We sell beginner and gift electronics from our own web shop and want to add a foldable brushless camera quadcopter. Everything goes out by parcel, and returns in this category are mostly for transport damage and for rotors broken on the first day.

1. Volume: 200,000 a year.
2. Power: a single 3.7 V lithium supply. It hovers on 20 W for 12 minutes per charge.
3. Thrust: at least 1.5 times its own weight, so that a beginner can recover it.
4. Take-off mass: under 200 g.
5. Folded, complete with all accessories fitted, it goes into a case with 160 x 105 x 90 mm of room.
6. In flight, the turning rotors stay within a 360 mm square, for use in living rooms.
7. It folds and opens by hand, with no loose parts, and stays open in flight and folded in the case.
8. The pilot can turn the front camera from level to straight down in flight, within 4 s. A second view straight down serves for holding position.
9. Obstacle sensing to all four sides is sold as an option. The customer adds or removes it by hand, and careless fitting must not damage the contacts.
10. The battery comes out by hand, charges from USB-C outside the aircraft, and has to pass UN 38.3 for air parcels.
11. A rotor that brushes furniture should survive. The customer can change a damaged blade with a small cross-head screwdriver.
12. One button on top switches everything on and off.
13. Lights show from a distance which end is the front.
14. It survives a 1 m drop in its retail box, folded.
15. Use is indoors and on dry, calm days, 0 to 40 °C.

**Design reasoning**

## What 12 minutes on 20 W asks of the rotors

The mass budget is 172 g, or 1.69 N. Four 122 mm rotors sweep 0.0468 m², so the ideal hover power is 1.69 × √(1.69 / (2 × 1.2 × 0.0468)) = 6.6 W. About 1 W goes to video, so the drive must be 35% efficient overall.

A 1,300 mAh cell holds 4.8 Wh, and 20 W for 0.2 h takes 4.0 Wh. That leaves a sixth in reserve, before cold and ageing.

| Choice | Taken | Weighed | Why it loses |
|---|---|---|---|
| Rotor | 122 mm | 80 mm | Ideal power rises to 10 W, or about 30 W from the cell: under 10 minutes |
| Blades | Hinged on the motor | Rigid, laid along the arm | Reaches 61 mm behind the folded front motor: 193 mm long, limit 160 |
| Arms | Two levels | One level | Arms folded end to end share 79 mm between hinges, so each is about 30 mm long and the rotors overlap |
| Sensing | Plug-in head on top | Built into the shell | Cannot be an option |

Much larger rotors would meet the body, which comes within about 69 mm of a front rotor's axis.

## Motors

Half the ideal efficiency is a fair guess for small blades. That makes 13 W at the shafts, 3.3 W each. At an estimated 8,000 rpm (838 rad/s) each motor gives 3.9 mN m, against 5 rated. At 10,500 rpm thrust and torque rise by (10.5 / 8)² = 1.72, to 6.7 mN m against a peak of 7.

I buy 1503 outrunners of 3,800 rpm per volt. They give 2.5 mN m per ampere, so the peak takes 2.7 A of their 3 A. Drive is direct, on two small ball bearings. Four motors and the electronics need at most 13 A; the connector carries 15 A and the cell 19 A.

## Two pairs of arms along one body

The hinges stand 79 mm apart fore and aft, and each motor sits 84.7 mm along its arm. A folded front arm therefore ends over the rear hinge. The front arms lie at 34.2 mm above the floor and the rear arms at 13.5 mm. The rear arms fold forward under the nose shoulders; the front ones fold back over the rear hinge bulges. Both turn 118°.

Each arm is an ABS U section, 11 mm wide with 1.5 mm walls, which also carries the motor leads. A cover cemented into a rebate closes it; I estimate ten times the twist stiffness of the open section, to be tested. The cover also carries the foot. With 5 N sideways at the floor, a front foot sees 5 × 34.2 = 171 N mm on about 25 mm³, or 7 MPa.

## Holding an arm without a catch

The arm's hollow drum turns on a post. An acetal disc on the post overlaps a ledge in the drum and retains it. Two spring fingers on the disc drop into notches in the drum, both open and folded, so no separate spring or catch is needed. In flight it is mainly the rotor's torque, up to 7 mN m, that tries to fold the arm. The fingers give about 35 mN m before friction and an estimated 75 with it, to be tested. The ends of the slot in the body are the solid stops.

End play of 0.05 mm lets the motor end move about 0.4 mm. Two long screws tie each rear post to the frame above, so it is held at both ends.

## Camera, sensing head and battery

A 2 g servo turns the camera cradle directly. Less than 5 g at 5 mm from the axis needs 0.25 mN m, against 5 rated; the rest is for friction and the flat cable. At 30°/s the 90° takes 3 s. A linkage would only add play.

The sensing head flashes four infrared lamps in turn, and one receiver under a dome listens, so the timing tells the side. Its guide pins enter the shell 2.3 mm before the plug reaches its socket. Two snap hooks hold it.

The battery slides in from the tail. The live contacts are recessed in the pack's socket; the bare blades stay in the aircraft. A moulded tongue is the latch.

## Materials and processes

At 200,000 a year every plastic piece repays a mould. Main walls are about 1.2 mm, general draft is 0.6°, and steel that shuts on steel leans 4°.

| Pieces | Material | Process | What it asks |
|---|---|---|---|
| Top shell, frame, belly, arms, covers | ABS, painted | Injection moulding | Cored bosses; openings in the deck so the mould can form the chin |
| Battery tray and lid | ABS | Injection moulding, ultrasonic weld | A slide under the tray's floor; a weld ridge |
| Sensing head, camera bracket, cradle | Black ABS | Injection moulding | Head split on the lamps' axes |
| Sensing dome | Infrared-passing PC | Injection moulding | Polished steel |
| Light guides, nose lens | Translucent PC | Injection moulding | Trapped, no screws |
| Hinge discs | Acetal | Injection moulding | One disc for all hinges |
| Blades | PA6 | Injection moulding | Two hands |
| Blade screws | C10C steel | Cold heading, thread rolling | Wire at shoulder diameter |
| Circuit boards | FR4 | Etched, placed | – |
| Pads and barometer foam | Foam | Die cutting | Flat outlines |

Motors, servo, cameras, video module, cell, lamps, connectors and the other screws are bought.

## Leads through turning hinges

Three 0.7 mm motor leads lie side by side, 2.2 mm wide, in a 2.4 mm way up the middle of post and disc. Lower down, the post's slot flares toward the arm, so that they can swing with it. Motor, battery and tail lamp leads are soldered to the main board; front lights, servo, video and sensing use keyed plugs.

## Assembly and service

The belly takes the downward camera, video board, battery plug and tilting camera, then the rear arms. The frame closes over it and is screwed from below. The front arms, main board, nose lens and tail lamps follow, then the top shell with its lights. Blades, sensing head and battery come last. The customer reaches those three; a new arm needs soldering.

## Check against the brief

| Need | Verdict |
|---|---|
| 1 Volume | Met: moulded, headed, die-cut and bought pieces suit 200,000 |
| 2 12 minutes at 20 W | Rated energy is enough for 14 minutes; hover power and capacity at 0 °C to be tested |
| 3 Thrust 1.5 | 1.72 estimated; to be tested, also on a nearly empty cell |
| 4 Under 200 g | Met: 172 g |
| 5 Folded size | Met: 142 x 90 x 80 mm with the sensing head, in 160 x 105 x 90 |
| 6 360 mm square | Met: 321 x 291 mm over the rotor circles |
| 7 Folding and holding | No loose parts; the arms' holding torque to be tested; nothing on the aircraft holds the folded blades, which swing freely, but the case leaves at most 105 − 90 = 15 mm beside them, too little for blades 56 mm long from the pivot to open |
| 8 Camera | Tilt met: 90° in 3 s of the 4 allowed; second camera fitted, position holding to be tested |
| 9 Optional sensing | Fitting by hand met: about 10 N frees the hooks; careless fitting and detection to be tested |
| 10 Battery | About 4 N frees the latch, but the contacts' grip is to be measured; USB-C met, in the pack's side; UN 38.3 to be tested |
| 11 Rotors | Blade change met: one cross-head screw each; impact to be tested |
| 12 Button | Met; the motor bridges are blocked but stay connected to the cell until the battery is pulled, so their leakage must be measured |
| 13 Lights | The green nose shows from ahead but not from behind, so two red lamps in the tail's rim face back; distance to be tested |
| 14 Drop | To be tested |
| 15 0 to 40 °C | To be tested, the 1 W video module first; it has a heat sink and vents |

Weak spots I accept, unless marked open:

- The rear arms must fold first, which a clear mark in the box must show; it isn't drawn yet.
- Open: folded rear blades pass only 0.1 to 0.2 mm under the nose shoulders and may brush them, for the arm's end play alone moves them by up to 0.4 mm, and they also tilt on their pivots. The shoulders must rise, or the rear arms sink, by more than both movements together.
- With the power off, gear friction alone holds the camera; the picture is not stabilised.
- Open: at full throttle the motors work close to their peak torque, on a guessed efficiency. I must measure it, and cap the throttle if it passes 7 mN m; 1.5 times the weight needs 5.9.
- Blade screws need fresh threadlocker after a change, so spare blades must come with coated screws, not yet specified.

design.py (build123d, millimetres) builds the pieces and their assembly, and ends with product, the parts list, where each made piece names the folder of its shop programs. Part 1 of 3:

FILE: design.py
"""Folding brushless camera quadcopter. The origin is on the floor under the middle of the rotors; the nose points along +y."""

import math
from functools import cache

from build123d import *


# Mouldings
WALL = 1.2
RIB = 0.9
DRAFT = math.tan(math.radians(0.6))
SHUT_OFF = math.tan(math.radians(4))  # lean of the faces along which steel shuts on steel
COVE, ROOT_R = WALL / 2, WALL / 3  # radii in the inside corners of walls, and at the roots of ribs
PLAY, RUNNING = 0.1, 0.2  # where pieces are located, and where they move
GATE_ROOM = 0.5  # kept free for the vestige of a gate

# Self-tapping screws: diameter, length
SHELL_SCREW = (1.7, 6)
TURRET_SCREW = (1.7, 12)
SMALL_SCREW = (1.4, 5)
DISC_SCREW = (1.4, 6)
HINGE_SCREW = (1.4, 12)
COVER_SCREW = (1.4, 4)
SHELL_PILOT, SHELL_CLEAR, SHELL_BOSS = 1.35, 1.9, 3.8
SMALL_PILOT, SMALL_CLEAR, SMALL_BOSS = 1.1, 1.6, 3.2
WELL_BORE, WELL_D, SPIGOT = 3.8, 5.8, 1.0

# Heights above the floor
KEEL_Z = 9
EAR_Z = 12
REAR_ARM_Z = 13.5
SEAM_Z = 22.3
DECK_Z = 31
DECK_TOP = DECK_Z + WALL
POD_Z = 33.7
FRONT_ARM_Z = 34.2
RIM_Z, RIM_LEAN = 43, 0.2
KNEE_Z = 45
CROWN_Z = 56
CREST_Z = 56.5

# Plans of the body: right half from the tail to the nose, corners as (x, y, radius)
WAIST = 21.3
TAIL_Y, TAIL_R = -54.8, 100
TAIL = [(0, -55.4, TAIL_R), (18, -53.4, 5), (WAIST, -50.7, 2)]
HULL = [*TAIL, (WAIST, 18, 5), (33.2, 25.3, 5), (32.8, 68.5, 30), (14.4, 86.8, 30)]
KNEE = [(0, -55, TAIL_R), (17.6, -53, 5), (20.5, -50.4, 2), (20.5, 18.5, 5), (32.3, 26, 4), (31.8, 67.5, 33), (13.3, 86.5, 26)]
CREST = [(0, -41.4, 87), (13.5, -39.9, 3), (15.4, -38.6, 1.5), (15.4, 18.4, 3), (23.4, 28.6, 1.5), (22.4, 61, 30), (10, 85.5, 10)]
LOWER = [*TAIL, (WAIST, 52.5, 4), (25.2, 56, 4), (25.2, 75, 6), (12, 82, 8)]  # belly and chin
FLARE = [*TAIL, (WAIST, 52.5, 4), (31.7, 61.8, 4), (28.1, 73, 14), (12.5, 86, 20)]  # the chin where it meets the nose
SHOULDER = [(23, 20, 0), (32, 28, 0), (31.5, 62, 0)]  # where the deck overhangs the chin
CHIN_WINDOW = [(22.6, 54, 0), (40, 54, 0), (40, 90, 0), (10.5, 90, 0), (10.5, 62, 1.5), (22.6, 62, 1)]  # at the deck
POD = [(17, -16.8, 0), (34.6, -30, 3), (33.2, -47.3, 3.2), (17, -52.8, 0)]
POD_BEVEL, KEEL_BEVEL = 2.6, 4
POD_BLEND_Y, POD_BLEND_L, POD_BLEND_W, POD_BLEND_H = -36.2, 23, 1.3, 0.4  # where a bulge's top runs into the waist
PAD = [(20.5, -12, 0), (22.1, -13.4, 0), (22.1, -23, 0), (20.5, -23, 0)]

# Crown: y, drop of the centre line, x of the side crease, slope of the centre ridge
CROWN = [*((y, 0, 21.2, 0) for y in range(-60, 40, 10)), (40, 0.05, 21.2, 0.005), (50, 0.3, 21.2, 0.04), (60, 1, 20.6, 0.08), (70, 2.3, 18, 0.11),
         (80, 4.6, 12.6, 0.14), (90, 8, 5.5, 0.16)]
CROWN_R, CHEEK_SLOPE, SKIN = 130, 0.3, 1.1
LOUVRE_Y = (-43, -46.1, -48.4, -50.7, -53.4)
LOUVRE_PANEL = [(17, -55, 0), (12.2, -42.7, 2), (0, -44.3, 70)]
LOUVRE_STEP, LOUVRE_RISER = 1.3, 0.6

# Power button and lights
BUTTON_Y, BUTTON_D, BUTTON_NECK, BUTTON_ROOT_Y, BUTTON_SLIT = 42, 9.2, 6, 35, 0.6
LIGHT_ARC = [(21.2, 48, 1.1), (23.8, 48, 1.1), (23, 72.2, 22), (11.2, 81, 1.1), (9.7, 79, 1.1), (20.6, 70.8, 20)]
LIGHT_BORDER, LIGHT_BORDER_DEPTH = 0.9, 0.3  # sunken border round each arc
GUIDE_SEAT_Z, GUIDE_FLANGE = 47.2, 1.0
GUIDE_FEET = [(22.5, 51), (13, 78)]
LIGHT_BOARD = [(0, 62, 0), (11, 62, 2), (18.5, 54, 2), (18.5, 48.5, 1), (24.5, 48.5, 1), (24.5, 72, 8), (13, 82, 8)]
LIGHT_BOARD_Z, THIN_BOARD = 44.2, 0.8
LIGHT_SCREW = (12.5, 67)
LENS_Z, LENS_PROUD, LENS_END_Y = 39, 0.3, 66
LENS_WINDOWS = [[(-8, 80, 0), (8, 80, 0), (8, 90, 0), (-8, 90, 0)], [(17, 76, 0), (25, 66.5, 0), (33, 69.5, 0), (21.5, 83.5, 0)]]
LENS_WING = [(28.6, 68.6, 0), (30.2, 69, 0.4), (28.7, 72.7, 0.4), (26.6, 72, 0)]
TAIL_LAMP, TAIL_LAMP_SIZE, TAIL_LAMP_PADS_Y = (6, TAIL_Y), (5, 7, 2), -29.5  # one on each side of the antenna's tip
TAIL_LAMP_Z = RIM_Z - PLAY - TAIL_LAMP_SIZE[2]  # the top shell shuts their notches

# Shell screws and board posts (right side)
TOP_SCREWS = [(27.3, 54), (11.5, -39)]
BELLY_SCREWS = [(15.7, 46), (21.4, -27.5)]
SHELL_TABS_Y = (-22, 6)
BOARD = [(17, -32, 2), (17, 47, 2)]
BOARD_Z, BOARD_T = 38, 1.0
BOARD_SCREWS = [(14, -29), (14, 44)]
BARO_AT, FOAM_SIZE, FOAM_T, FOAM_R, FOAM_WINDOW = (-11.5, 1), 10.6, 2, 1, 4.5
SWITCH_SIZE, SWITCH_BODY_H, SWITCH_H, PLUNGER_D, SWITCH_TRAVEL = 6, 3.5, 13, 3.5, 0.25  # tactile switch 6 x 6 x 13
SWITCH_Y, STEM_Y, STEM_Z = 43.4, 44, BOARD_Z + BOARD_T + SWITCH_H + RUNNING
REAR_LEAD_HOLE, REAR_LEAD_SLOT = (18.6, -35.8), (1.4, 10)
POWER_HOLE_Y, SIGNAL_HOLE_Y = 27, 53

# Terminals on the boards
PHASE_X, FRONT_PHASE_Y, REAR_PHASE_Y = (6.2, 10.2, 14.2), 33, -20
LIGHT_PORT, SERVO_PORT, VIDEO_PORT, TURRET_PORT, PORT_H = (-8.6, 43.3), (8.6, 43.3), (-11.5, 12), (11.5, 1), 4.3  # JST SH, 1 mm pitch
LAMP_PORT, LAMP_PORT_H = (0, 66), 2.9
CELL_TABS, THERMISTOR_PADS = [(3.2, 1.3), (-9.8, 1.2)], [(-4.4, 1.6), (-6, 1.6)]
RADIO_FEED, VIDEO_FEED = (0, -22.5), (-8.5, 46.5)
PHASE_D, POWER_D, SIGNAL_D, FLAT_T, LOOP_Z = 0.7, 1.5, 0.6, 0.2, 46.5
ANTENNA_D, ANTENNA_HOLE, ANTENNA_RISE, ANTENNA_L = 0.9, 1, 3.5, 27  # a quarter wave at 2.4 GHz

# Arms, about their hinge: x along the arm, +y the side that meets the opening stop
FRONT_HINGE, REAR_HINGE = (26, 39.5), (27.3, -39.5)
SWEEP, FOLD = 30, 118
ARM_LENGTH, ARM_OFFSET, ARM_WIDTH, ARM_WALL, CUP_WALL = 84.7, 2.8, 11, 1.5, 1.1
ARM_OUTER, ARM_INNER = ARM_OFFSET + ARM_WIDTH / 2, ARM_OFFSET - ARM_WIDTH / 2
DRUM_D, DRUM_H, DRUM_BORE = 13.6, 8.4, 10.9
SLOT_R = DRUM_D / 2 + PLAY + GATE_ROOM  # the wall round the drum, on which the arm is gated
FLANKS = (99, 295)  # where the two flanks leave the drum
# Top of the arm: inner edge (x, y), outer edge (x, y), height
ARM_ROOT = [((-9, -11.5), (-9, 6), DRUM_H), ((10.3, -2.1), (9, 7.6), DRUM_H), ((21, -2), (14.5, 7), DRUM_H)]
FRONT_BEAM = [*ARM_ROOT, ((30, -1.9), (24, 6.1), 8), ((80, -1.9), (80, 6.1), 5)]
REAR_BEAM = [*ARM_ROOT, ((30, -1.9), (24, 6.3), 7.7), ((44, -1.9), (41, 6.1), 6.6), ((80, -1.9), (80, 6.1), 5)]
ARM_BEVEL = 0.7
CUP_D, CUP_H, CUP_FLOOR_Z = 20, 6, 2.6
CUP_BORE = CUP_D - 2 * CUP_WALL
MOTOR_Z = CUP_FLOOR_Z + CUP_WALL
COVER_T, CHANNEL_X, LEAD_Y, COVER_SCREWS = 1.0, 7.2, 0.4, [(22, 3.6), (56, 3.6)]
REBATE_X, REBATE_W = 17, 0.5  # the cover is cemented in a rebate of both walls, which closes the arm's section against twist
STOP_RIB_X, STOP_END_X, NECK_Y, STOP_POCKETS = 10.4, 15, 2.2, [(7.4, 4.9, 3.4, 3), (12.7, 5, 2, 3.2)]
MOTOR_CLOCK, MOTOR_SEAT_Z, MOTOR_WELL, MOTOR_BOSS = 30, 1.6, 3.5, 5.4
FOOT_TOP, FOOT_TIP, FOOT_OFFSET, FOOT_PAD = (8, 5.4), (5, 3.2), (5.4, 6.1), 0.6
COVER_GATE_X = ARM_LENGTH + CUP_BORE / 2 - PLAY - GATE_ROOM  # the flat on the cover's rim, on which it is gated
SLEEVE_X, SLEEVE_SIZE, SLEEVE_WALL = 36, (8, 3, 1.6), 0.3

# Hinge post and disc
POST_D, POST_SLOT, POST_MOUTH, POST_GAPE = 8.4, 2.4, -52, 62
LEDGE_Z, LEDGE_TOP, GUIDE_H = 4, 5.5, 1.2
DISC_Z, DISC_T, DISC_D, DISC_SCREW_R = LEDGE_TOP + PLAY / 2, 2.8, 10.6, 2.7
KEY_D, KEY_H, HINGE_CLEAR, HINGE_SEAT_Z = 5.6, 0.8, 1.5, -0.2
FINGER_T, FINGER_SLIT, FINGER_ARC, FINGER_BEND = 1.3, 1.1, 96, 4.8
NOSE_R, NOTCH_DEPTH, NOTCH_FLANK, NOSE_PRESS = 0.9, 0.33, 32, 0.05  # about 75 mN m, open and folded
NOSE_ANGLES = (90 - FOLD / 2, 90 + FOLD / 2)  # one fold apart, so that the two noses share three notches
NOSE_AT = DRUM_BORE / 2 + NOTCH_DEPTH - NOSE_R

# Motor, class 1503, from the underside of its base
BELL_D, BELL_Z, BELL_TOP, BELL_PLATE, BELL_WALL = 19.5, 2.7, 9.3, 2, 0.6
WINDOW_R, HUB_R, WINDOW_ANGLE, THREAD_RELIEF = 7.5, 3.2, 50, 0.4
MOTOR_PCD, MOTOR_THREAD, MOTOR_PITCH, BASE_T, MOTOR_SCREW_L = 12, 1.6, 0.35, 2, 4
SHAFT_D, BEARING_D, BEARING_W, BEARINGS_Z, TUBE_D = 2, 5, 2, (1, 4.6), 6.2  # MR52 bearings
STATOR_D, STATOR_Z, STATOR_H, TEETH, TOOTH_W, POLES, MAGNET_T = 15.4, 3.2, 3, 9, 1.2, 12, 1.2

# Blade, from the motor's axis and the top of the bell: radius, trailing and leading edge (y), their heights, thickness
PIVOT_R, EYE_D, EYE_H = 5.25, 4.6, 2
BLADE = [(PIVOT_R, -1.9, 1.9, 1.1, 1.1, 1.6), (11.4, -3.8, 3.6, 0.7, 2.3, 1.4), (17.6, -6.5, 4.6, 0.5, 3.8, 1.2), (23.8, -7.5, 4.9, 0.5, 4.1, 1.1),
         (30, -7.1, 4.9, 0.8, 4.1, 1.05), (36.2, -6.4, 4.8, 1.2, 4, 1), (42.4, -5.5, 4.5, 1.6, 3.9, 0.95), (48.6, -4.5, 4.2, 2, 3.8, 0.9),
         (54.8, -3.3, 3.9, 2.4, 3.7, 0.9), (61, -1.9, 3.5, 2.8, 3.6, 0.85)]
BLADE_CAMBER, TRAILING_EDGE = 0.035, 0.3
AEROFOIL = [(0, 0), (0.02, 0.39), (0.08, 0.72), (0.18, 0.93), (0.32, 1), (0.55, 0.92), (0.8, 0.6), (1, 0)]  # shares of chord from the nose, and of thickness
PIVOT_D, PIVOT_HEAD_D, PIVOT_HEAD_H, PIVOT_THREAD_L = 2.4, 4.2, 1.1, 2
PIVOT_L = EYE_H + RUNNING
RECESS_SPAN, RECESS_W, RECESS_DEPTH = 2, 0.5, 0.7
BLADE_SWING = (-131, 145)

# Turret, about its own centre in plan; heights above the floor
TURRET_Y = 15.5
FOOT_PLAN = [(13.3, -16.8, 8), (13.3, 16.8, 12.8)]
RECESS_PLAN = [(x, y - GATE_ROOM if y < 0 else y, r) for x, y, r in FOOT_PLAN]  # the foot stops short of the recess's back, where it is gated
RECESS_Z, FOOT_RIM_Z, HEAD_Z, EYE_Z, HEAD_TOP, DOME_TOP, DOME_D = 53.6, 56.6, 61, 69.5, 78.5, 80, 5
HEAD_HALF, BEZEL_T = 13.8, 1.7
HEAD_SECTION = [(11.2, HEAD_Z + 0.4, 3), (12, EYE_Z, 0), (11.8, 72.5, 1), (10, 74.5, 1), (9.7, HEAD_TOP, 1.6)]
HEAD_ROOM = [(x, z, r and max(r, 2)) for x, z, r in HEAD_SECTION]  # rounder than the outside
BEZEL_SECTION = [(11.8, HEAD_Z, 3), (12.4, EYE_Z, 0), (12.1, HEAD_TOP + 0.4, 3.5)]
LOBE = [(9, -8.2, 0), (13.4, -4, 6), (13.4, 4.6, 6), (9, 8.8, 0)]
LOBE_H = 4.8
EMITTER_D, EMITTER_L, EMITTER_LEAD = 3, 5.2, 1.6
EMITTER_TIPS = {0: 15, 90: 15, 180: 15, 270: 14}  # from the centre, by bearing
TURRET_BOARD, TURRET_BOARD_Z = [(9.9, -12, 1), (9.9, 12, 1)], 66.6
TURRET_SCREWS = [(6.3, 7.8), (-6.3, -7.8)]
RECEIVER_WELL = [(4.4, -5, 2), (4.4, 3.2, 1)]  # light-tight room of the receiver
PIPE_D, PIPE_Z, MIRROR_D = 3.8, 72, 3.2  # stem and conical mirror of the dome
GUIDE_PINS, GUIDE_PIN_D, GUIDE_PIN_Z = [(-6.3, 7.8), (6.3, -9.5)], 2.2, RECESS_Z - 5.5  # they centre the turret before its plug meets the socket
LEAD_WAY = (7.2, 3.2)  # passes the JST SH plug of the socket's lead, 5 x 2.8
HOOK_X, HOOK_W, HOOK_T, BARB, HOOK_TIP_Z = 8, 4, 1.0, 0.4, RECESS_Z - 3
PLUG_Y, PLUG_PITCH, SOCKET_SIZE = -4, 2, (8.4, 2.4, 4.3)  # 4-way header, 2 mm pitch
PINS_X, PIN, PIN_HOLE, SOCKET_Z = [(k - 1.5) * PLUG_PITCH for k in range(4)], 0.5, 0.8, RECESS_Z - 0.6

# Battery
PACK_HALF, PACK_FRONT, PACK_Z, PACK_TOP, PACK_WALL, PACK_GAP = 16, 15.5, 15.6, 30.8, 1.0, 0.3
PACK = [(0, -55.2, TAIL_R), (PACK_HALF, -53.4, 1.5), (PACK_HALF, PACK_FRONT, 1.5)]
PACK_ROOM = [(x, y, max(r, 2)) for x, y, r in PACK]
CELL_SIZE, CELL_Y, CELL_Z = (28, 50, 9.5), -27.3, 19.3
CELL_PAD_SIZE, CELL_PAD_T = (18, 36), 1.5  # squeezed to 1
THERMISTOR_AT, THERMISTOR_SIZE = (-5.2, -6), (3.6, 5, 0.5)
TAB_Z, TAB_GAP = CELL_Z + CELL_SIZE[2] / 2, 1.6  # the pouch's seal and tabs pass between the two halves of the partition
PACK_VENTS_Y, PACK_VENT_SIZE = (2.5, 5, 7.5), (16, 1.2)
WELD_RIDGE_W, WELD_RIDGE_H, WELD_BEAD = 0.5, 0.3, (0.25, 0.35)
PACK_BOARD = [(14.7, -1, 1), (14.7, 14.2, 1)]
CONNECTOR_W, CONNECTOR_H, CONNECTOR_L, CONTACT_PITCH, CONTACT = 10, 5, 7, 5, (0.6, 5, 3)
PACK_BOARD_Z = SEAM_Z - CONNECTOR_H / 2 - THIN_BOARD
USB_X, USB_Y, USB_OPENING = PACK_HALF - 3.5, 6.6, (9.4, 3.6)  # USB-C receptacle, its mouth flush with the case
LATCH_ROOT_Y, LATCH_W, LATCH_T, LATCH_SLIT, LATCH_GAP = -34, 23, 1.3, 1, 1.3  # about 4 N free it, and 6 N bring it to its stop
LATCH_CATCH_Y, LATCH_BARB, LATCH_BARB_W, LATCH_LIFT = -52.7, 1, 2, 4.4
LIP_Y, LIP_T, LIP_H, GRIP_RIBS_Y = -53.5, 1.3, 4.5, (-48.5, -46, -43.5)
THUMB_HALF, THUMB_Y, THUMB_PAD_W, CELL_RIB_X, RAIL_X = 8, -36.5, 14.6, 11.4, 14.5
CENTRING_Y = (2, 7)  # ramp and land of the tunnel's walls, which centre the pack before its contacts meet
BULKHEAD_Y = 17.5
VENTS_Y, VENT_SIZE = (-28, -22, -16, -10, -4, 2, 21.5, 25.3), (20, 2)

# Cameras
TILT_Y, TILT_Z, TILT_RANGE = 69, 21, 90
CRADLE_D, CRADLE_HALF, HOOD_D, HOOD_END, TRUNNION_D, TRUNNION_L = 18, 8.3, 9.4, 11, 5, 1.7
CRADLE_SCREWS = [(4.3, -4.3), (-4.3, -4.3)]
SENSOR_SIZE, SENSOR_T, BARREL_D, BARREL_L, SENSOR_Y = 8, 3, 7, 6, 1.5
BAY_HALF, BAY_Y = 8.7, 59.2
CHEEK_X = BAY_HALF + WALL
SERVO_SIZE, SERVO_X, SERVO_NOSE, SPLINE_D, SPLINE_L = (13.3, 13.5, 6.2), 10.4, 3.2, 3, 3
SHELF_TOP = TILT_Z - SERVO_SIZE[2] / 2
SHELF_Z = SHELF_TOP - WALL
BRACKET_SCREW = (7, 54.5)
FLOW_Y, FLOW_BARREL = 38, (6, 2)
VIDEO_SIZE, VIDEO_Y, VIDEO_Z, VIDEO_SCREWS = (25, 22), 38, 17, [(10, 8.5), (-10, -8.5)]
SHIELD_SIZE, SINK_SIZE, SINK_BASE, SINK_FINS, SINK_FIN_T = (13, 11, 1.6), (14, 14, 6), 1, 6, 0.7
CHIN_VENT_X, CHIN_VENTS_Y, CHIN_VENT_L, GILLS_Y, GILL_Z = 10.5, (34, 38, 42), 8, (25, 29, 33, 37, 41), 15  # air to the video board from below and from both sides

SIDES = (1, -1)


def both(half):
    """A whole plan from its right half."""
    return [*half, *((-x, y, r) for x, y, r in reversed(half) if x)]


def sided(corners, side):
    return [(side * x, y, r) for x, y, r in corners]


def pairs(*points):
    """Each point and its mirror image on the left."""
    return [(side * x, y) for x, y in points for side in SIDES]


def oblong(x, y, width, length, r=0):
    return [(x + i * width / 2, y + j * length / 2, r) for i, j in ((1, -1), (1, 1), (-1, 1), (-1, -1))]


def polar(radius, angle):
    return radius * math.cos(math.radians(angle)), radius * math.sin(math.radians(angle))


def turned(corners, angle):
    c, s = polar(1, angle)
    return [(x * c - y * s, x * s + y * c, r) for x, y, r in corners]


def outline(corners, inset=0.0, z=0.0):
    """The face inside corners (x, y, radius) at height z, drawn in by inset all round."""
    points = [Vector(x, y, z) for x, y, _ in corners]
    sense = math.copysign(1, sum(a.cross(b).Z for a, b in zip(points, points[1:] + points[:1])))
    bends = []
    for k, (point, (_, _, radius)) in enumerate(zip(points, corners)):
        come, go = (point - points[k - 1]).normalized(), (points[(k + 1) % len(points)] - point).normalized()
        turn = math.atan2(come.cross(go).Z, come.dot(go))
        left = Vector(0, 0, 1).cross(come + go).normalized()
        corner = point + left * (sense * inset / math.cos(turn / 2))
        radius = radius and max(radius - inset * sense * math.copysign(1, turn), 0.2)
        reach, rise = radius * abs(math.tan(turn / 2)), radius * (1 / math.cos(turn / 2) - 1)
        bends.append((corner - come * reach, corner + left * math.copysign(rise, turn), corner + go * reach))
    edges = []
    for (start, middle, end), following in zip(bends, bends[1:] + bends[:1]):
        if (end - start).length > 1e-6:
            edges.append(Edge.make_three_point_arc(start, middle, end))
        if (following[0] - end).length > 1e-6:
            edges.append(Edge.make_line(end, following[0]))
    return Face(Wire(edges))


class Drafted(BasePartObject):
    """A plan carried through levels (z, inset); a level may bring a plan of its own as its third item."""

    def __init__(self, corners, *levels, mode=Mode.ADD):
        wires = [outline(own[0] if own else corners, inset, z).outer_wire() for z, inset, *own in sorted(levels, key=lambda level: level[0])]
        super().__init__(Solid.make_loft(wires, ruled=True), mode=mode)


class Rib(Drafted):
    """A rib, or the steel of a pocket: the plan holds at its tip, and it widens toward its root."""

    def __init__(self, corners, root, tip, mode=Mode.ADD):
        super().__init__(corners, (root, -DRAFT * abs(tip - root)), (tip, 0), mode=mode)


class Round(BasePartObject):
    """A solid of revolution about z through levels (z, diameter)."""

    def __init__(self, *levels, rotation=(0, 0, 0), mode=Mode.ADD):
        profile = [(0, 0, levels[0][0]), *((d / 2, 0, z) for z, d in levels), (0, 0, levels[-1][0])]
        super().__init__(Solid.revolve(Face(Wire.make_polygon(profile)), 360, Axis.Z), rotation=rotation, mode=mode)


class Boss(Round):
    """A boss, or the core pin of a bore: the diameter holds at its tip, and it widens toward its root."""

    def __init__(self, d, root, tip, mode=Mode.ADD):
        super().__init__((root, d + 2 * DRAFT * abs(tip - root)), (tip, d), mode=mode)


class Pilot(Round):
    """A cored hole for a self-tapping screw, with a lead-in at its mouth."""

    def __init__(self, d, mouth, floor):
        way, depth = math.copysign(0.25, floor - mouth), abs(floor - mouth)
        super().__init__((mouth - way, d + 0.7), (mouth + way, d), (floor, d - 2 * DRAFT * depth), mode=Mode.SUBTRACT)


def creases(part, sense, bend):
    """The edges at which the faces of a part turn by more than bend: outward (1) or inward (-1)."""
    first, found = {}, ShapeList()
    for face in part.faces():
        for edge in face.edges():
            if (other := first.setdefault(edge, face)) is not face:
                a, b = face.normal_at(edge @ 0.5), other.normal_at(edge @ 0.5)
                if a.get_angle(b) > bend and sense * a.cross(b).dot(edge % 0.5) > 0:
                    found.append(edge)
    return found


def inside_corners(part, bend=25):
    return creases(part, -1, bend)


def at_height(edges, z):
    return edges.filter_by(lambda edge: all(abs((edge @ t).Z - z) < 0.01 for t in (0, 0.5, 1)))


def room_corners(room, mouth, bend=25):
    """The edges of a room that become inside corners of the piece: all but those of its open end, at height mouth."""
    return creases(room, 1, bend).filter_by(lambda edge: abs(edge.center().Z - mouth) > PLAY)


# Arm hinges

def on_flank(angle, radius, y):
    """Where the tangent to the drum at that angle reaches y."""
    c, s = polar(1, angle)
    return (radius - y * s) / c, y


def tangent_from(point, radius, way):
    """The angle at which the tangent from a point meets a circle about the hinge, anticlockwise (1) or clockwise (-1) of the point."""
    return math.degrees(math.atan2(point[1], point[0]) + way * math.acos(radius / math.hypot(*point))) % 360


def round_drum(first, last, radius):
    """The corner that carries an outline round the drum between two angles."""
    return *polar(radius / math.cos(math.radians(last - first) / 2), (first + last) / 2), radius


OUTER_KINK, INNER_KINK = on_flank(FLANKS[0], DRUM_D / 2, ARM_OUTER), on_flank(FLANKS[1], DRUM_D / 2, ARM_INNER)
ARM_PLAN = [(ARM_LENGTH, ARM_INNER, 0), (ARM_LENGTH, ARM_OUTER, 0), (*OUTER_KINK, 8), round_drum(FLANKS[0], sum(FLANKS) / 2, DRUM_D / 2),
            round_drum(sum(FLANKS) / 2, FLANKS[1], DRUM_D / 2), (*INNER_KINK, 5)]
# The room that the arm sweeps; its two ends are the stops.
ARM_SWEEP = [(30, ARM_OUTER, 0), (*OUTER_KINK, 3), round_drum(tangent_from(OUTER_KINK, SLOT_R, 1), tangent_from(INNER_KINK, SLOT_R, -1) - FOLD, SLOT_R),
             *turned([(*INNER_KINK, 5), (30, ARM_INNER, 0)], -FOLD), (*polar(40, -FOLD / 2), 0)]


def hinge_place(front, side):
    """An arm's origin, on its hinge axis."""
    x, y = FRONT_HINGE if front else REAR_HINGE
    heading = SWEEP if front else -SWEEP
    return Location((side * x, y, FRONT_ARM_Z if front else REAR_ARM_Z), (0, 0, heading if side > 0 else 180 - heading))


def hand_of(front, side):
    """1 for the arms that fold clockwise seen from above, and whose rotors turn anticlockwise; -1 for their mirror images."""
    return side if front else -side


def sweep_plan(front, side):
    place, hand = hinge_place(front, side), hand_of(front, side)
    return [(*tuple((place * Pos(x, hand * y)).position)[:2], r) for x, y, r in ARM_SWEEP]


def arm_slot(front, side):
    """The room in which an arm swings; the cove round its floor stays under the arm."""
    top, floor, radius = (RIM_Z + 1, DECK_TOP, COVE) if front else (SEAM_Z + 1, EAR_Z + WALL, REAR_ARM_Z - EAR_Z - WALL)
    with BuildPart(mode=Mode.PRIVATE) as slot:
        Rib(sweep_plan(front, side), top, floor)
        fillet(slot.edges().group_by(Axis.Z)[0], radius)
    return slot.part


def post_place(front, side):
    """The hinge post's origin; its x points near the middle of the arm's swing, 7 deg toward the open arm."""
    return hinge_place(front, side) * Rot(0, 0, hand_of(front, side) * POST_MOUTH)


# The leads come in by the wide side of the post's slot.
POST_GAP = [(-POST_D, -POST_SLOT / 2, 0), (0.9, -POST_SLOT / 2, 0), (*polar(DRUM_D, -POST_GAPE), 0), (*polar(DRUM_D, POST_GAPE), 0), (0.9, POST_SLOT / 2, 0),
            (-POST_D, POST_SLOT / 2, 0)]
POST_SCREWS = [(0, side * DISC_SCREW_R) for side in SIDES]


@cache
def hinge_post(plate_z, front):
    """Seat, guide ring and slotted post for an arm's drum, on a plate whose top lies at plate_z. The rear screws pass through it into the frame."""
    with BuildPart() as post:
        Boss(POST_D, GUIDE_H, DISC_Z)
        Rib(POST_GAP, DISC_Z + 1, GUIDE_H - 1, mode=Mode.SUBTRACT)
        guide = DRUM_BORE - 2 * PLAY
        Round((plate_z - 0.5, DRUM_D - 0.6), (0, DRUM_D - 0.7), (0, guide), (GUIDE_H - 0.3, guide), (GUIDE_H, guide - 0.6))
        with Locations(*POST_SCREWS):
            if front:
                Pilot(SMALL_PILOT, DISC_Z, DISC_Z + DISC_T - DISC_SCREW[1] - 0.5)
            else:
                Boss(HINGE_CLEAR, plate_z - 0.6, DISC_Z, mode=Mode.SUBTRACT)
    return post.part


@cache
def make_hinge_disc():
    """Retains the arm's drum. Its two spring fingers are mirror images, so they hold the arm alike open and folded; its key fits the post's slot one way only."""
    inner = DISC_D / 2 - FINGER_T
    with BuildSketch() as nose:
        Circle(NOSE_R)
        split(bisect_by=Plane.YZ.offset(inner + 0.4 - NOSE_AT))
    with BuildPart() as disc:
        with BuildSketch():
            Circle(DISC_D / 2)
            SlotArc(Edge.make_circle(inner - FINGER_SLIT / 2, start_angle=-FINGER_ARC / 2, end_angle=FINGER_ARC / 2), FINGER_SLIT, mode=Mode.SUBTRACT)
            with PolarLocations(NOSE_AT, 1, NOSE_ANGLES[0]):
                add(nose.sketch)
            with PolarLocations(inner - FINGER_SLIT / 2, 1, FINGER_ARC / 2):
                Rectangle(3, FINGER_SLIT, rotation=15, align=(Align.MIN, Align.CENTER), mode=Mode.SUBTRACT)
            with Locations((0, -DISC_D / 2)):  # flat for the gate
                Rectangle(DISC_D, 2 * GATE_ROOM, mode=Mode.SUBTRACT)
            split(bisect_by=Plane.YZ)
            mirror(about=Plane.YZ)
        extrude(amount=DISC_T)
        Round((0, DISC_D + 0.2), (0.4, DISC_D + 1.2), (DISC_T, DISC_D + 1.3), mode=Mode.INTERSECT)  # lead-in of the noses
        with BuildPart():
            Drafted(POST_GAP, (-KEY_H, 0.2), (0.3 - KEY_H, -0.02), (0, -0.03))
            Boss(KEY_D, 0, -KEY_H, mode=Mode.INTERSECT)
            Rib(oblong(-0.25, 0, POST_SLOT, DISC_D), -1, 0, mode=Mode.SUBTRACT)
        Hole(POST_SLOT / 2)
        with Locations(*POST_SCREWS):
            Hole(HINGE_CLEAR / 2)
    return disc.part


# Top shell and lights

@cache
def crown(drop):
    """All that lies under the crown, lowered by drop."""
    wires = []
    for y, sink, crease, ridge in CROWN:
        def point(x):
            span = min(abs(x), crease)
            return Vector(x, y, CROWN_Z - drop - sink - span ** 2 / (2 * CROWN_R) - ridge * span - CHEEK_SLOPE * (abs(x) - span))
        rim = [point(crease), point(36), Vector(36, y, DECK_Z), Vector(-36, y, DECK_Z), point(-36), point(-crease)]
        wires.append(Wire([Edge.make_three_point_arc(point(0), point(crease / 2), point(crease)), *(Edge.make_line(a, b) for a, b in zip(rim, rim[1:])),
                           Edge.make_three_point_arc(point(-crease), point(-crease / 2), point(0))]))
    return Solid.make_loft(wires)


@cache
def hood(share):
    """The top shell's outer body (0), its room (1) or a skin between them; the wall is thicker under the tail ribs."""
    def plan(half):
        return both([(x, y + 0.8 * share * (k < len(TAIL)), r) for k, (x, y, r) in enumerate(half)])
    with BuildPart() as body:
        Drafted(both(HULL), (RIM_Z - 0.2 * share, RIM_LEAN + share), (KNEE_Z - 0.7 * share, share, plan(KNEE)), (CREST_Z - 0.7 * share, share, plan(CREST)))
        add(crown(SKIN * share), mode=Mode.INTERSECT)
    return body.part


def tail_height(y):
    """Height of the sloping tail on the centre line."""
    low, high = TAIL_Y + 0.4, CREST[0][1] + 0.55
    return KNEE_Z + (CREST_Z - KNEE_Z) * (y - low) / (high - low)


@cache
def make_top_shell():
    foot = [(x, y + TURRET_Y, r) for x, y, r in both(RECESS_PLAN)]
    socket = oblong(0, TURRET_Y + PLUG_Y, SOCKET_SIZE[0] + PLAY, SOCKET_SIZE[1] + PLAY)
    board_top, tabs = LIGHT_BOARD_Z + THIN_BOARD, pairs(*((WAIST - WALL - 1, y) for y in SHELL_TABS_Y))
    with BuildPart() as shell:
        add(hood(0))
        with BuildPart(mode=Mode.SUBTRACT) as room:  # the room, less what stands in it
            add(hood(1))
            # Cove behind the shoulders, where the crown meets steep walls
            fillet(creases(room.part, 1, 25).filter_by(lambda edge: edge.center().Z > KNEE_Z and edge.center().Y < HULL[4][1]), COVE)
            Drafted(foot, (RECESS_Z - SKIN, -WALL), (CREST_Z, -WALL - 0.1), mode=Mode.SUBTRACT)
            for side in SIDES:
                Drafted(sided(LIGHT_ARC, side), (GUIDE_SEAT_Z, -WALL), (CREST_Z, -WALL - 0.1), mode=Mode.SUBTRACT)
            with Locations(*pairs(*TOP_SCREWS)):
                Boss(SHELL_BOSS + 0.2, CREST_Z, RIM_Z, mode=Mode.SUBTRACT)
            with Locations(*pairs(LIGHT_SCREW)):
                Boss(SMALL_BOSS, CREST_Z, board_top, mode=Mode.SUBTRACT)
            with Locations(*tabs):
                Rib(oblong(0, 0, 3, RIB + 0.1), CREST_Z, RIM_Z, mode=Mode.SUBTRACT)
        # Spigots and tabs that locate the shell on the frame
        with Locations(*pairs(*TOP_SCREWS)):
            Round((RIM_Z - SPIGOT, SHELL_BOSS - 0.6), (RIM_Z - SPIGOT + 0.3, SHELL_BOSS - 0.1), (RIM_Z + 0.5, SHELL_BOSS - 0.1))
        for screw, floor in zip(TOP_SCREWS, (RIM_Z + 4.6, CROWN_Z - 2.5)):
            with Locations(*pairs(screw)):
                Pilot(SHELL_PILOT, RIM_Z - SPIGOT, floor)
        with Locations(*tabs):
            Drafted(oblong(0, 0, 2, RIB + 0.05), (RIM_Z - 1.5, 0.15), (RIM_Z - 1, 0), (RIM_Z + 0.5, 0))
        with Locations(*pairs(LIGHT_SCREW)):
            Pilot(SMALL_PILOT, board_top, board_top + 5.5)
        # Turret recess, with the socket's collar, the way for its lead, and the holes for guide pins and hooks
        Drafted(foot, (RECESS_Z, -PLAY), (CREST_Z + 1, -PLAY - 0.1), mode=Mode.SUBTRACT)
        Drafted(oblong(0, TURRET_Y + PLUG_Y, SOCKET_SIZE[0] + PLAY, LEAD_WAY[1]), (RECESS_Z - 0.5, -1.05), (RECESS_Z + 2, -1))
        Drafted(socket, (SOCKET_Z, 0), (RECESS_Z + 3, -0.04), mode=Mode.SUBTRACT)
        Drafted(oblong(0, TURRET_Y + PLUG_Y, *LEAD_WAY), (RECESS_Z - 2, -0.02), (RECESS_Z - 0.8, 0), (RECESS_Z + 3, -0.04), mode=Mode.SUBTRACT)
        with Locations(*((x, TURRET_Y + y) for x, y in GUIDE_PINS)):
            Round((RECESS_Z - 2, GUIDE_PIN_D + RUNNING), (RECESS_Z - 0.4, GUIDE_PIN_D + RUNNING), (RECESS_Z + 0.1, GUIDE_PIN_D + RUNNING + 1), mode=Mode.SUBTRACT)
        with Locations(*((side * (HOOK_X - 0.9), TURRET_Y, RECESS_Z) for side in SIDES)):
            Box(2, HOOK_W + 0.6, 4, mode=Mode.SUBTRACT)
        # Light slots in their sunken borders
        with BuildPart(mode=Mode.SUBTRACT):
            for side in SIDES:
                Drafted(sided(LIGHT_ARC, side), (GUIDE_SEAT_Z, 0.15 - LIGHT_BORDER), (CREST_Z, -LIGHT_BORDER))
            add(crown(LIGHT_BORDER_DEPTH), mode=Mode.SUBTRACT)
        for side in SIDES:
            Drafted(sided(LIGHT_ARC, side), (GUIDE_SEAT_Z - 1, -0.2), (CREST_Z, -0.08), mode=Mode.SUBTRACT)
        # Button tongue, and its stem down to the switch
        with BuildSketch(Plane.XY.offset(CROWN_Z - 3)):
            for grow, mode in ((2 * BUTTON_SLIT, Mode.ADD), (0, Mode.SUBTRACT)):
                with Locations((0, BUTTON_Y)):
                    Circle((BUTTON_D + grow) / 2, mode=mode)
                with Locations((0, BUTTON_ROOT_Y)):
                    Rectangle(BUTTON_NECK + grow, BUTTON_Y - BUTTON_ROOT_Y, align=(Align.CENTER, Align.MIN), mode=mode)
        extrude(amount=4, mode=Mode.SUBTRACT)
        with Locations((0, STEM_Y)):
            Boss(1.8, CROWN_Z - 0.8, STEM_Z)
        # Tail ribs: four steps in a sunken panel
        centre = TAIL_Y + TAIL_R
        slats = [(y, tail_height(y) - sink) for edge in LOUVRE_Y[:-1] for y, sink in ((edge, 0.15), (edge - LOUVRE_RISER, LOUVRE_STEP))]
        with BuildPart(mode=Mode.SUBTRACT):
            with BuildSketch(Plane.YZ):
                Polygon((LOUVRE_Y[0] + 2, CREST_Z), (LOUVRE_Y[0] + 2, slats[1][1] + 0.3), *slats[1:], (TAIL_Y - 1, tail_height(LOUVRE_Y[-1]) - 0.3), (TAIL_Y - 1, CREST_Z), align=None)
            revolve(axis=Axis((0, centre, 0), (0, 0, 1)))
            Drafted(both(LOUVRE_PANEL), (RIM_Z, 0.3), (CREST_Z + 1, -0.6), mode=Mode.INTERSECT)
    return shell.part


@cache
def make_right_light_guide():
    with BuildPart() as guide:
        Drafted(LIGHT_ARC, (GUIDE_SEAT_Z - 0.5, -0.08), (CREST_Z, 0.04))
        add(crown(-0.15), mode=Mode.INTERSECT)
        Drafted(LIGHT_ARC, (GUIDE_SEAT_Z - GUIDE_FLANGE, -1), (GUIDE_SEAT_Z, -0.95))  # flange
        with Locations(*GUIDE_FEET):
            Boss(1.6, GUIDE_SEAT_Z - 0.5, LIGHT_BOARD_Z + THIN_BOARD)
    return guide.part


def make_left_light_guide():
    return mirror(make_right_light_guide(), Plane.YZ)


def lens_windows():
    return [LENS_WINDOWS[0], *(sided(LENS_WINDOWS[1], side) for side in SIDES)]


@cache
def make_nose_lens():
    """A band behind the frame's nose, with three lenses that reach through its rim."""
    back = WALL + PLAY + 1.1
    with BuildPart() as lens:
        Drafted(both(HULL), (LENS_Z, -LENS_PROUD), (RIM_Z, 0.08 - LENS_PROUD))
        with BuildPart(mode=Mode.INTERSECT):
            Drafted(both(HULL), (LENS_Z - 1, WALL + PLAY), (RIM_Z + 1, WALL + PLAY + 0.07))
            for window in lens_windows():
                Drafted(window, (LENS_Z - 1, PLAY - 0.01), (RIM_Z + 1, PLAY + 0.06))
        Drafted(both(HULL), (LENS_Z - 1, back + 0.05), (RIM_Z + 1, back - 0.02), mode=Mode.SUBTRACT)
        Rib(oblong(0, LENS_END_Y - 70, 80, 140), RIM_Z + 1, LENS_Z - 1, mode=Mode.SUBTRACT)
        for side in SIDES:
            Rib(sided(LENS_WING, side), LENS_Z, RIM_Z)
    return lens.part


def bare_board(half, thickness, holes, d):
    with BuildPart() as board:
        with BuildSketch():
            add(outline(both([corner for corner in half if corner[0]])))
            if holes:
                with Locations(*holes):
                    Circle(d / 2, mode=Mode.SUBTRACT)
        extrude(amount=thickness, dir=(0, 0, 1))
    return board.part


def make_light_board():
    return bare_board(LIGHT_BOARD, THIN_BOARD, pairs(LIGHT_SCREW), SMALL_CLEAR)


def make_main_board():
    with BuildPart() as board:
        add(bare_board(BOARD, BOARD_T, pairs(*BOARD_SCREWS), SMALL_CLEAR))
        with Locations(RADIO_FEED):
            Hole(ANTENNA_HOLE / 2)
    return board.part


def make_turret_board():
    with BuildPart() as board:
        add(bare_board(TURRET_BOARD, THIN_BOARD, TURRET_SCREWS, SHELL_CLEAR))
        with Locations(*((x, PLUG_Y) for x in PINS_X)):
            Hole(PIN_HOLE / 2)
    return board.part


def make_battery_board():
    return bare_board(PACK_BOARD, THIN_BOARD, [], 0)


def make_barometer_foam():
    with BuildPart() as foam:
        with BuildSketch():
            RectangleRounded(FOAM_SIZE, FOAM_SIZE, FOAM_R)
        extrude(amount=FOAM_T)
    return foam.part


def make_barometer_ring():
    """Carries the foam clear of the barometer, and keeps all adhesive away from its port."""
    with BuildPart() as frame:
        add(make_barometer_foam())
        Hole(FOAM_WINDOW / 2)
    return frame.part


# Main frame and belly

def lean(height):
    return DRAFT * height


def pod_plan(side, inner_x):
    """The hinge bulge's plan, cut off at inner_x."""
    (x0, y0, _), front, rear, (_, y1, _) = POD
    return sided([(inner_x, y0 + (front[1] - y0) * (inner_x - x0) / (front[0] - x0), 0), front, rear,
                  (inner_x, y1 + (rear[1] - y1) * (inner_x - x0) / (rear[0] - x0), 0)], side)


def chin(share):
    """The frame under its deck: the outer body (0), its room (1) or a skin between them."""
    top, wall = DECK_Z + (WALL + PLAY) * share, (WALL - 0.05) * share
    above = [(top + COVE, wall - lean(COVE), both(FLARE))] if share else []
    with BuildPart(mode=Mode.PRIVATE) as body:
        Drafted(both(LOWER), (SEAM_Z + 0.6 * share, lean(DECK_Z - SEAM_Z) + (WALL + 0.05) * share), (top, wall, both(FLARE)), *above)
    return body.part


def chin_window(side, share):
    """The deck is open over the flare of the chin, so that the mould can form its inside; the window's edges lean, for the steel shuts along them."""
    with BuildPart(mode=Mode.PRIVATE) as window:
        add(chin(share))
        Drafted(sided(CHIN_WINDOW, side), *((z, SHUT_OFF * (DECK_Z - z)) for z in (SEAM_Z, POD_Z)), mode=Mode.INTERSECT)
    return window.part


HINGE_TIES = [tuple((post_place(False, 1) * Pos(x, y)).position)[:2] for x, y in POST_SCREWS]  # bosses over the right rear post


def tunnel_wall(side):
    """The plan of a side wall of the battery's tunnel; its inner face steps in by a ramp, to centre the pack."""
    inner, (ramp, land) = PACK_HALF + PACK_GAP + 0.15, CENTRING_Y
    return sided([(inner + RIB, TAIL_Y, 0), (inner + RIB, BULKHEAD_Y, 0), (PACK_HALF + PLAY, BULKHEAD_Y, 0), (PACK_HALF + PLAY, land, 10), (inner, ramp, 10), (inner, TAIL_Y, 0)], side)


def hinge_webs():
    """The plans of the webs that brace the two bosses over the right rear post; the first runs on to the tunnel's wall."""
    (x0, y0), (x1, y1), wall_x = *HINGE_TIES, PACK_HALF + PACK_GAP + 0.6
    return [oblong((wall_x + POD[1][0]) / 2, y1, POD[1][0] - wall_x, RIB), oblong(x0 + 5, y0, 10, RIB), oblong(x0, y0 + 7, RIB, 14), oblong(x1, y1 - 4, RIB, 8)]


def pod_room():
    """The room in the right hinge bulge, less its webs."""
    with BuildPart(mode=Mode.PRIVATE) as room:
        Drafted(pod_plan(1, POD[0][0] + 0.3), (SEAM_Z - 1, WALL - 0.11), (DECK_Z - 0.5, WALL), (POD_Z - WALL, POD_BEVEL + 0.5, pod_plan(1, WAIST - 1.6)))
        for web in hinge_webs():
            Rib(web, POD_Z, SEAM_Z - 1, mode=Mode.SUBTRACT)
        fillet(room_corners(room.part, SEAM_Z - 1), ROOT_R)
    return room.part

@cache
def make_main_frame():
    lower = lean(DECK_Z - SEAM_Z)
    tunnel = PACK_HALF + PACK_GAP
    well_floor, disc_top = RIM_Z - SPIGOT - WALL, REAR_ARM_Z + DISC_Z + DISC_T
    with BuildPart() as frame:
        Drafted(both(HULL), (DECK_Z, 0), (RIM_Z, RIM_LEAN))
        add(chin(0))
        with BuildPart() as ears:  # cove under the shoulders, which carry the front hinges
            add(chin(0))
            Drafted(both(HULL), (DECK_Z, -WALL), (DECK_TOP, -WALL))
            fillet(inside_corners(ears.part), COVE)
            Drafted(both(SHOULDER), (DECK_Z - WALL, 0), (DECK_Z + COVE, 0), mode=Mode.INTERSECT)
        for side in SIDES:
            Drafted(sided(POD, side), (SEAM_Z, lower), (DECK_Z, 0), (POD_Z, POD_BEVEL))
            Drafted(sided(PAD, side), (SEAM_Z, lower), (DECK_Z, 0), (POD_Z - 1, 0.3))
            Drafted(oblong(side * (WAIST - 0.4), POD_BLEND_Y, 0.4, POD_BLEND_L - 2), (POD_Z + POD_BLEND_H, 0),
                    (POD_Z - 0.05, 0, oblong(side * (WAIST + 0.3), POD_BLEND_Y, 2 * POD_BLEND_W - 0.4, POD_BLEND_L)))
        # Board room above the deck, and the slots in which the front arms swing
        with BuildPart(mode=Mode.SUBTRACT) as room:
            Drafted(both(HULL), (DECK_TOP, WALL + 0.15), (RIM_Z + 1, WALL + 0.15 - RIM_LEAN))
            for side in SIDES:
                Drafted(sweep_plan(True, side), (DECK_Z, -WALL - 0.08), (RIM_Z + 2, -WALL + 0.08), mode=Mode.SUBTRACT)
            fillet(room_corners(room.part, RIM_Z + 1), COVE)
        for side in SIDES:
            add(arm_slot(True, side), mode=Mode.SUBTRACT)
            add(post_place(True, side) * hinge_post(DECK_TOP - FRONT_ARM_Z, True))
        # Room under the deck and in the hinge bulges, less the battery tunnel's walls
        with BuildPart(mode=Mode.SUBTRACT) as room:
            Drafted(both(LOWER), (SEAM_Z - 1, WALL - 0.11), (DECK_Z, WALL))
            for side in SIDES:
                Rib(tunnel_wall(side), DECK_Z + 1, SEAM_Z - 1, mode=Mode.SUBTRACT)
                Rib(sided(hinge_webs()[0], side), POD_Z, SEAM_Z - 1, mode=Mode.SUBTRACT)
            Rib(oblong(0, BULKHEAD_Y, 2 * WAIST, 1), DECK_Z + 1, SEAM_Z - 1, mode=Mode.SUBTRACT)
            fillet(room_corners(room.part, SEAM_Z - 1), ROOT_R)
            add(pod := pod_room())
            add(mirror(pod, Plane.YZ, mode=Mode.PRIVATE))
            for side in SIDES:
                add(chin_window(side, 1))
            with Locations(*pairs(*BELLY_SCREWS)):
                Boss(SHELL_BOSS + 0.1, POD_Z, SEAM_Z, mode=Mode.SUBTRACT)
        Rib(oblong(0, TAIL_Y, 2 * tunnel - 0.2, 10), SEAM_Z - 1, DECK_Z, mode=Mode.SUBTRACT)
        Rib(oblong(0, BULKHEAD_Y, CONNECTOR_W + PLAY, 3), SEAM_Z - 1, SEAM_Z + CONNECTOR_H / 2, mode=Mode.SUBTRACT)
        Rib(oblong(0, TILT_Y + 10, 2 * BAY_HALF, 20), SEAM_Z - 1, DECK_Z, mode=Mode.SUBTRACT)
        # Tongues that shut the trunnion slots, and the rib that holds the servo down
        with Locations(*pairs((BAY_HALF + WALL / 2, TILT_Y))):
            Rib(oblong(0, 0, 1, TRUNNION_D - 0.2), DECK_Z + 0.5, TILT_Z + TRUNNION_D / 2 + PLAY)
        Rib(oblong(SERVO_X + SERVO_SIZE[0] / 2, BAY_Y + 1.5, 8, 1), DECK_Z + 0.5, SHELF_TOP + SERVO_SIZE[2])
        # Screw wells, bosses and board posts
        with Locations(*pairs(*TOP_SCREWS)):
            Boss(WELL_D, DECK_Z + 0.5, RIM_Z)
            Boss(WELL_BORE - 0.2, DECK_Z - 0.5, well_floor, mode=Mode.SUBTRACT)
            Round((well_floor - 1, SHELL_CLEAR), (RIM_Z - SPIGOT, SHELL_CLEAR), (RIM_Z - SPIGOT, WELL_BORE), (RIM_Z + 1, WELL_BORE + 0.2), mode=Mode.SUBTRACT)
        with Locations(*pairs(*BELLY_SCREWS)):
            Round((SEAM_Z - SPIGOT, SHELL_BOSS - 0.6), (SEAM_Z - SPIGOT + 0.3, SHELL_BOSS - 0.1), (SEAM_Z + 0.5, SHELL_BOSS - 0.1))
            Pilot(SHELL_PILOT, SEAM_Z - SPIGOT, DECK_Z - 1.5)
        with Locations(*pairs(*HINGE_TIES)):
            Boss(SMALL_BOSS, POD_Z - WALL / 2, disc_top)
            Pilot(SMALL_PILOT, disc_top, DECK_Z - 2)
        with Locations(*pairs(*BOARD_SCREWS)):
            Boss(SMALL_BOSS, DECK_Z + 0.5, BOARD_Z)
            Pilot(SMALL_PILOT, BOARD_Z, DECK_TOP)
        with Locations(*pairs(FRONT_HINGE)):
            Boss(POST_D, DECK_Z - 1, FRONT_ARM_Z + HINGE_SEAT_Z, mode=Mode.SUBTRACT)
        # Cable ways through the deck, and notches for the nose lens and the tail lamps
        with BuildSketch(Plane.XY.offset(DECK_Z - 0.01)):
            with Locations(*pairs(REAR_LEAD_HOLE)):
                RectangleRounded(*REAR_LEAD_SLOT, 0.6)
            with Locations((0, POWER_HOLE_Y), (0, SIGNAL_HOLE_Y)):
                RectangleRounded(12, 5, 1.5)
        extrude(amount=WALL + 0.02, mode=Mode.SUBTRACT)
        for window in lens_windows():
            Rib(window, RIM_Z + 1, LENS_Z, mode=Mode.SUBTRACT)
        with Locations(*pairs(TAIL_LAMP)):
            Rib(oblong(0, 0, TAIL_LAMP_SIZE[0] + PLAY, 5), RIM_Z + 1, TAIL_LAMP_Z, mode=Mode.SUBTRACT)
    return frame.part


@cache
def keel(share, top):
    """The belly's outer body (0), its room (1) or a skin between them, up to top."""
    wall = WALL * share
    with BuildPart() as body:
        Drafted(both(LOWER), (KEEL_Z + wall, KEEL_BEVEL + wall / 3), (EAR_Z + wall / 2, wall + 0.03 * share),
                (top, wall + (1 - 2 * share) * lean(top - EAR_Z) + 0.03 * share))
    return body.part


@cache
def slot_wall(side):
    """A rear arm's slot with the wall round it."""
    return Drafted(sweep_plan(False, side), (KEEL_Z, -WALL - 0.1), (SEAM_Z + 2, -WALL + 0.08), mode=Mode.PRIVATE)


THUMB = oblong(0, THUMB_Y - 15, 2 * THUMB_HALF, 30, 2)  # room for a fingertip under the battery's latch; the tail wall on each side of it is the catch


@cache
def make_belly_cover():
    floor, ear_top, rail_top = KEEL_Z + WALL, EAR_Z + WALL, PACK_Z - PLAY
    well_floor = SEAM_Z - SPIGOT - WALL
    with BuildPart() as belly:
        add(keel(0, SEAM_Z))
        for side in SIDES:
            Drafted(sided(POD, side), (EAR_Z, 0), (SEAM_Z, lean(SEAM_Z - EAR_Z)))
        with BuildPart(mode=Mode.SUBTRACT) as room:  # the room, less its walls, rails, bulkhead and screw wells
            add(keel(1, SEAM_Z + 1))
            Rib(oblong(0, TAIL_Y, 2 * (PACK_HALF + PACK_GAP) - 0.2, 10), SEAM_Z + 1, rail_top)  # battery mouth
            for side in SIDES:
                add(slot_wall(side), mode=Mode.SUBTRACT)
                Rib(oblong(side * RAIL_X, (TAIL_Y + BULKHEAD_Y) / 2, RIB, BULKHEAD_Y - TAIL_Y), KEEL_Z, rail_top, mode=Mode.SUBTRACT)
            Rib(oblong(0, BULKHEAD_Y, 2 * WAIST, 1), KEEL_Z, SEAM_Z + 1, mode=Mode.SUBTRACT)
            Drafted(THUMB, (KEEL_Z, -WALL - 0.07), (rail_top, -WALL), mode=Mode.SUBTRACT)
            fillet(room_corners(room.part, SEAM_Z + 1), ROOT_R)
            for side in SIDES:
                with BuildPart() as ear:
                    Drafted(pod_plan(side, RAIL_X + 1), (ear_top, WALL + 0.05), (SEAM_Z + 1, WALL - 0.07))
                    add(slot_wall(side), mode=Mode.SUBTRACT)
                    fillet(room_corners(ear.part, SEAM_Z + 1), ROOT_R)
            with Locations(*pairs(*BELLY_SCREWS)):
                Boss(WELL_D, KEEL_Z, SEAM_Z + 1, mode=Mode.SUBTRACT)
        for side in SIDES:
            add(arm_slot(False, side), mode=Mode.SUBTRACT)
            add(post_place(False, side) * hinge_post(ear_top - REAR_ARM_Z, False))
        with Locations(*pairs(REAR_HINGE)):
            Boss(POST_D, EAR_Z - 1, REAR_ARM_Z + HINGE_SEAT_Z, mode=Mode.SUBTRACT)
        # Thumb recess, connector notch and camera bay
        Rib(oblong(0, BULKHEAD_Y, CONNECTOR_W + PLAY, 3), SEAM_Z + 1, SEAM_Z - CONNECTOR_H / 2, mode=Mode.SUBTRACT)
        for opening in (THUMB, oblong(0, BAY_Y + 15, 2 * BAY_HALF, 30, 1)):
            Drafted(opening, (KEEL_Z - 1, -0.05), (EAR_Z, 0), (SEAM_Z + 1, -0.12), mode=Mode.SUBTRACT)
        with Locations(*pairs(*((WAIST, y) for y in GILLS_Y))):  # gills beside the video board
            Rib(oblong(0, 0, 4, VENT_SIZE[1]), SEAM_Z + 1, GILL_Z, mode=Mode.SUBTRACT)
        # Screw wells, and bosses for the camera bracket and the video board
        with Locations(*pairs(*BELLY_SCREWS)):
            Boss(WELL_BORE - 0.2, KEEL_Z - 0.5, well_floor, mode=Mode.SUBTRACT)
            Round((well_floor - 1, SHELL_CLEAR), (SEAM_Z - SPIGOT, SHELL_CLEAR), (SEAM_Z - SPIGOT, WELL_BORE), (SEAM_Z + 1, WELL_BORE + 0.2), mode=Mode.SUBTRACT)
        for places, top in ((pairs(BRACKET_SCREW), SHELF_Z), ([(x, VIDEO_Y + y) for x, y in VIDEO_SCREWS], VIDEO_Z)):
            with Locations(*places):
                Boss(SMALL_BOSS, floor - 0.5, top)
                Pilot(SMALL_PILOT, top, floor + 0.5)
        # Seat and window of the downward camera, vents, and driver holes under the tail screws
        Rib(oblong(0, FLOW_Y, SENSOR_SIZE + 2.1, SENSOR_SIZE + 2.1, 1), floor - 0.5, floor + SENSOR_T + 0.8)
        Rib(oblong(0, FLOW_Y, SENSOR_SIZE + PLAY, SENSOR_SIZE + PLAY), floor + 6, floor + 1, mode=Mode.SUBTRACT)
        with BuildSketch(Plane.XY.offset(KEEL_Z - 0.2)):
            with Locations((0, FLOW_Y)):
                Circle(FLOW_BARREL[0] / 2 + PLAY)
            with Locations(*((0, y) for y in VENTS_Y)):
                SlotOverall(*VENT_SIZE)
            with Locations(*pairs(*((CHIN_VENT_X, y) for y in CHIN_VENTS_Y))):
                SlotOverall(CHIN_VENT_L, VENT_SIZE[1])
            with Locations(*pairs(TOP_SCREWS[1])):
                Circle(WELL_BORE / 2)
        extrude(amount=2.6, mode=Mode.SUBTRACT)
    return belly.part


# Arms

def beam_skin(stations, wall):
    """All that lies under the arm's bevelled top, lowered by wall."""
    wires = []
    for inner, outer, height in stations:
        a, b = Vector(*inner, height - wall), Vector(*outer, height - wall)
        across = (b - a).normalized()
        a, b, run, fall = a + across * wall * 0.3, b - across * wall * 0.3, across * 5, Vector(0, 0, 5 * ARM_BEVEL)
        low_a, low_b = a - run - fall, b + run - fall
        wires.append(Wire.make_polygon([a, b, low_b, Vector(low_b.X, low_b.Y, -3), Vector(low_a.X, low_a.Y, -3), low_a]))
    return Solid.make_loft(wires, ruled=True)


# The wire channel narrows at the root, beside the box that meets the opening stop.
CHANNEL = [(CHANNEL_X, ARM_INNER + ARM_WALL, 0), (ARM_LENGTH, ARM_INNER + ARM_WALL, 0), (ARM_LENGTH, ARM_OUTER - ARM_WALL, 0),
           (STOP_END_X, ARM_OUTER - ARM_WALL, 1), (STOP_END_X, NECK_Y, 1), (CHANNEL_X, NECK_Y, 0)]
REBATE = oblong((REBATE_X + ARM_LENGTH) / 2, ARM_OFFSET, ARM_LENGTH - REBATE_X, ARM_WIDTH - 2 * (ARM_WALL - REBATE_W))
MOTOR_AT = (ARM_LENGTH, ARM_OFFSET)
MOTOR_HOLES = [polar(MOTOR_PCD / 2, angle) for angle in (0, 120, 240)]
MOTOR_SCREWS = [(ARM_LENGTH + x, ARM_OFFSET + y) for x, y, _ in turned([(*hole, 0) for hole in MOTOR_HOLES], MOTOR_CLOCK)]
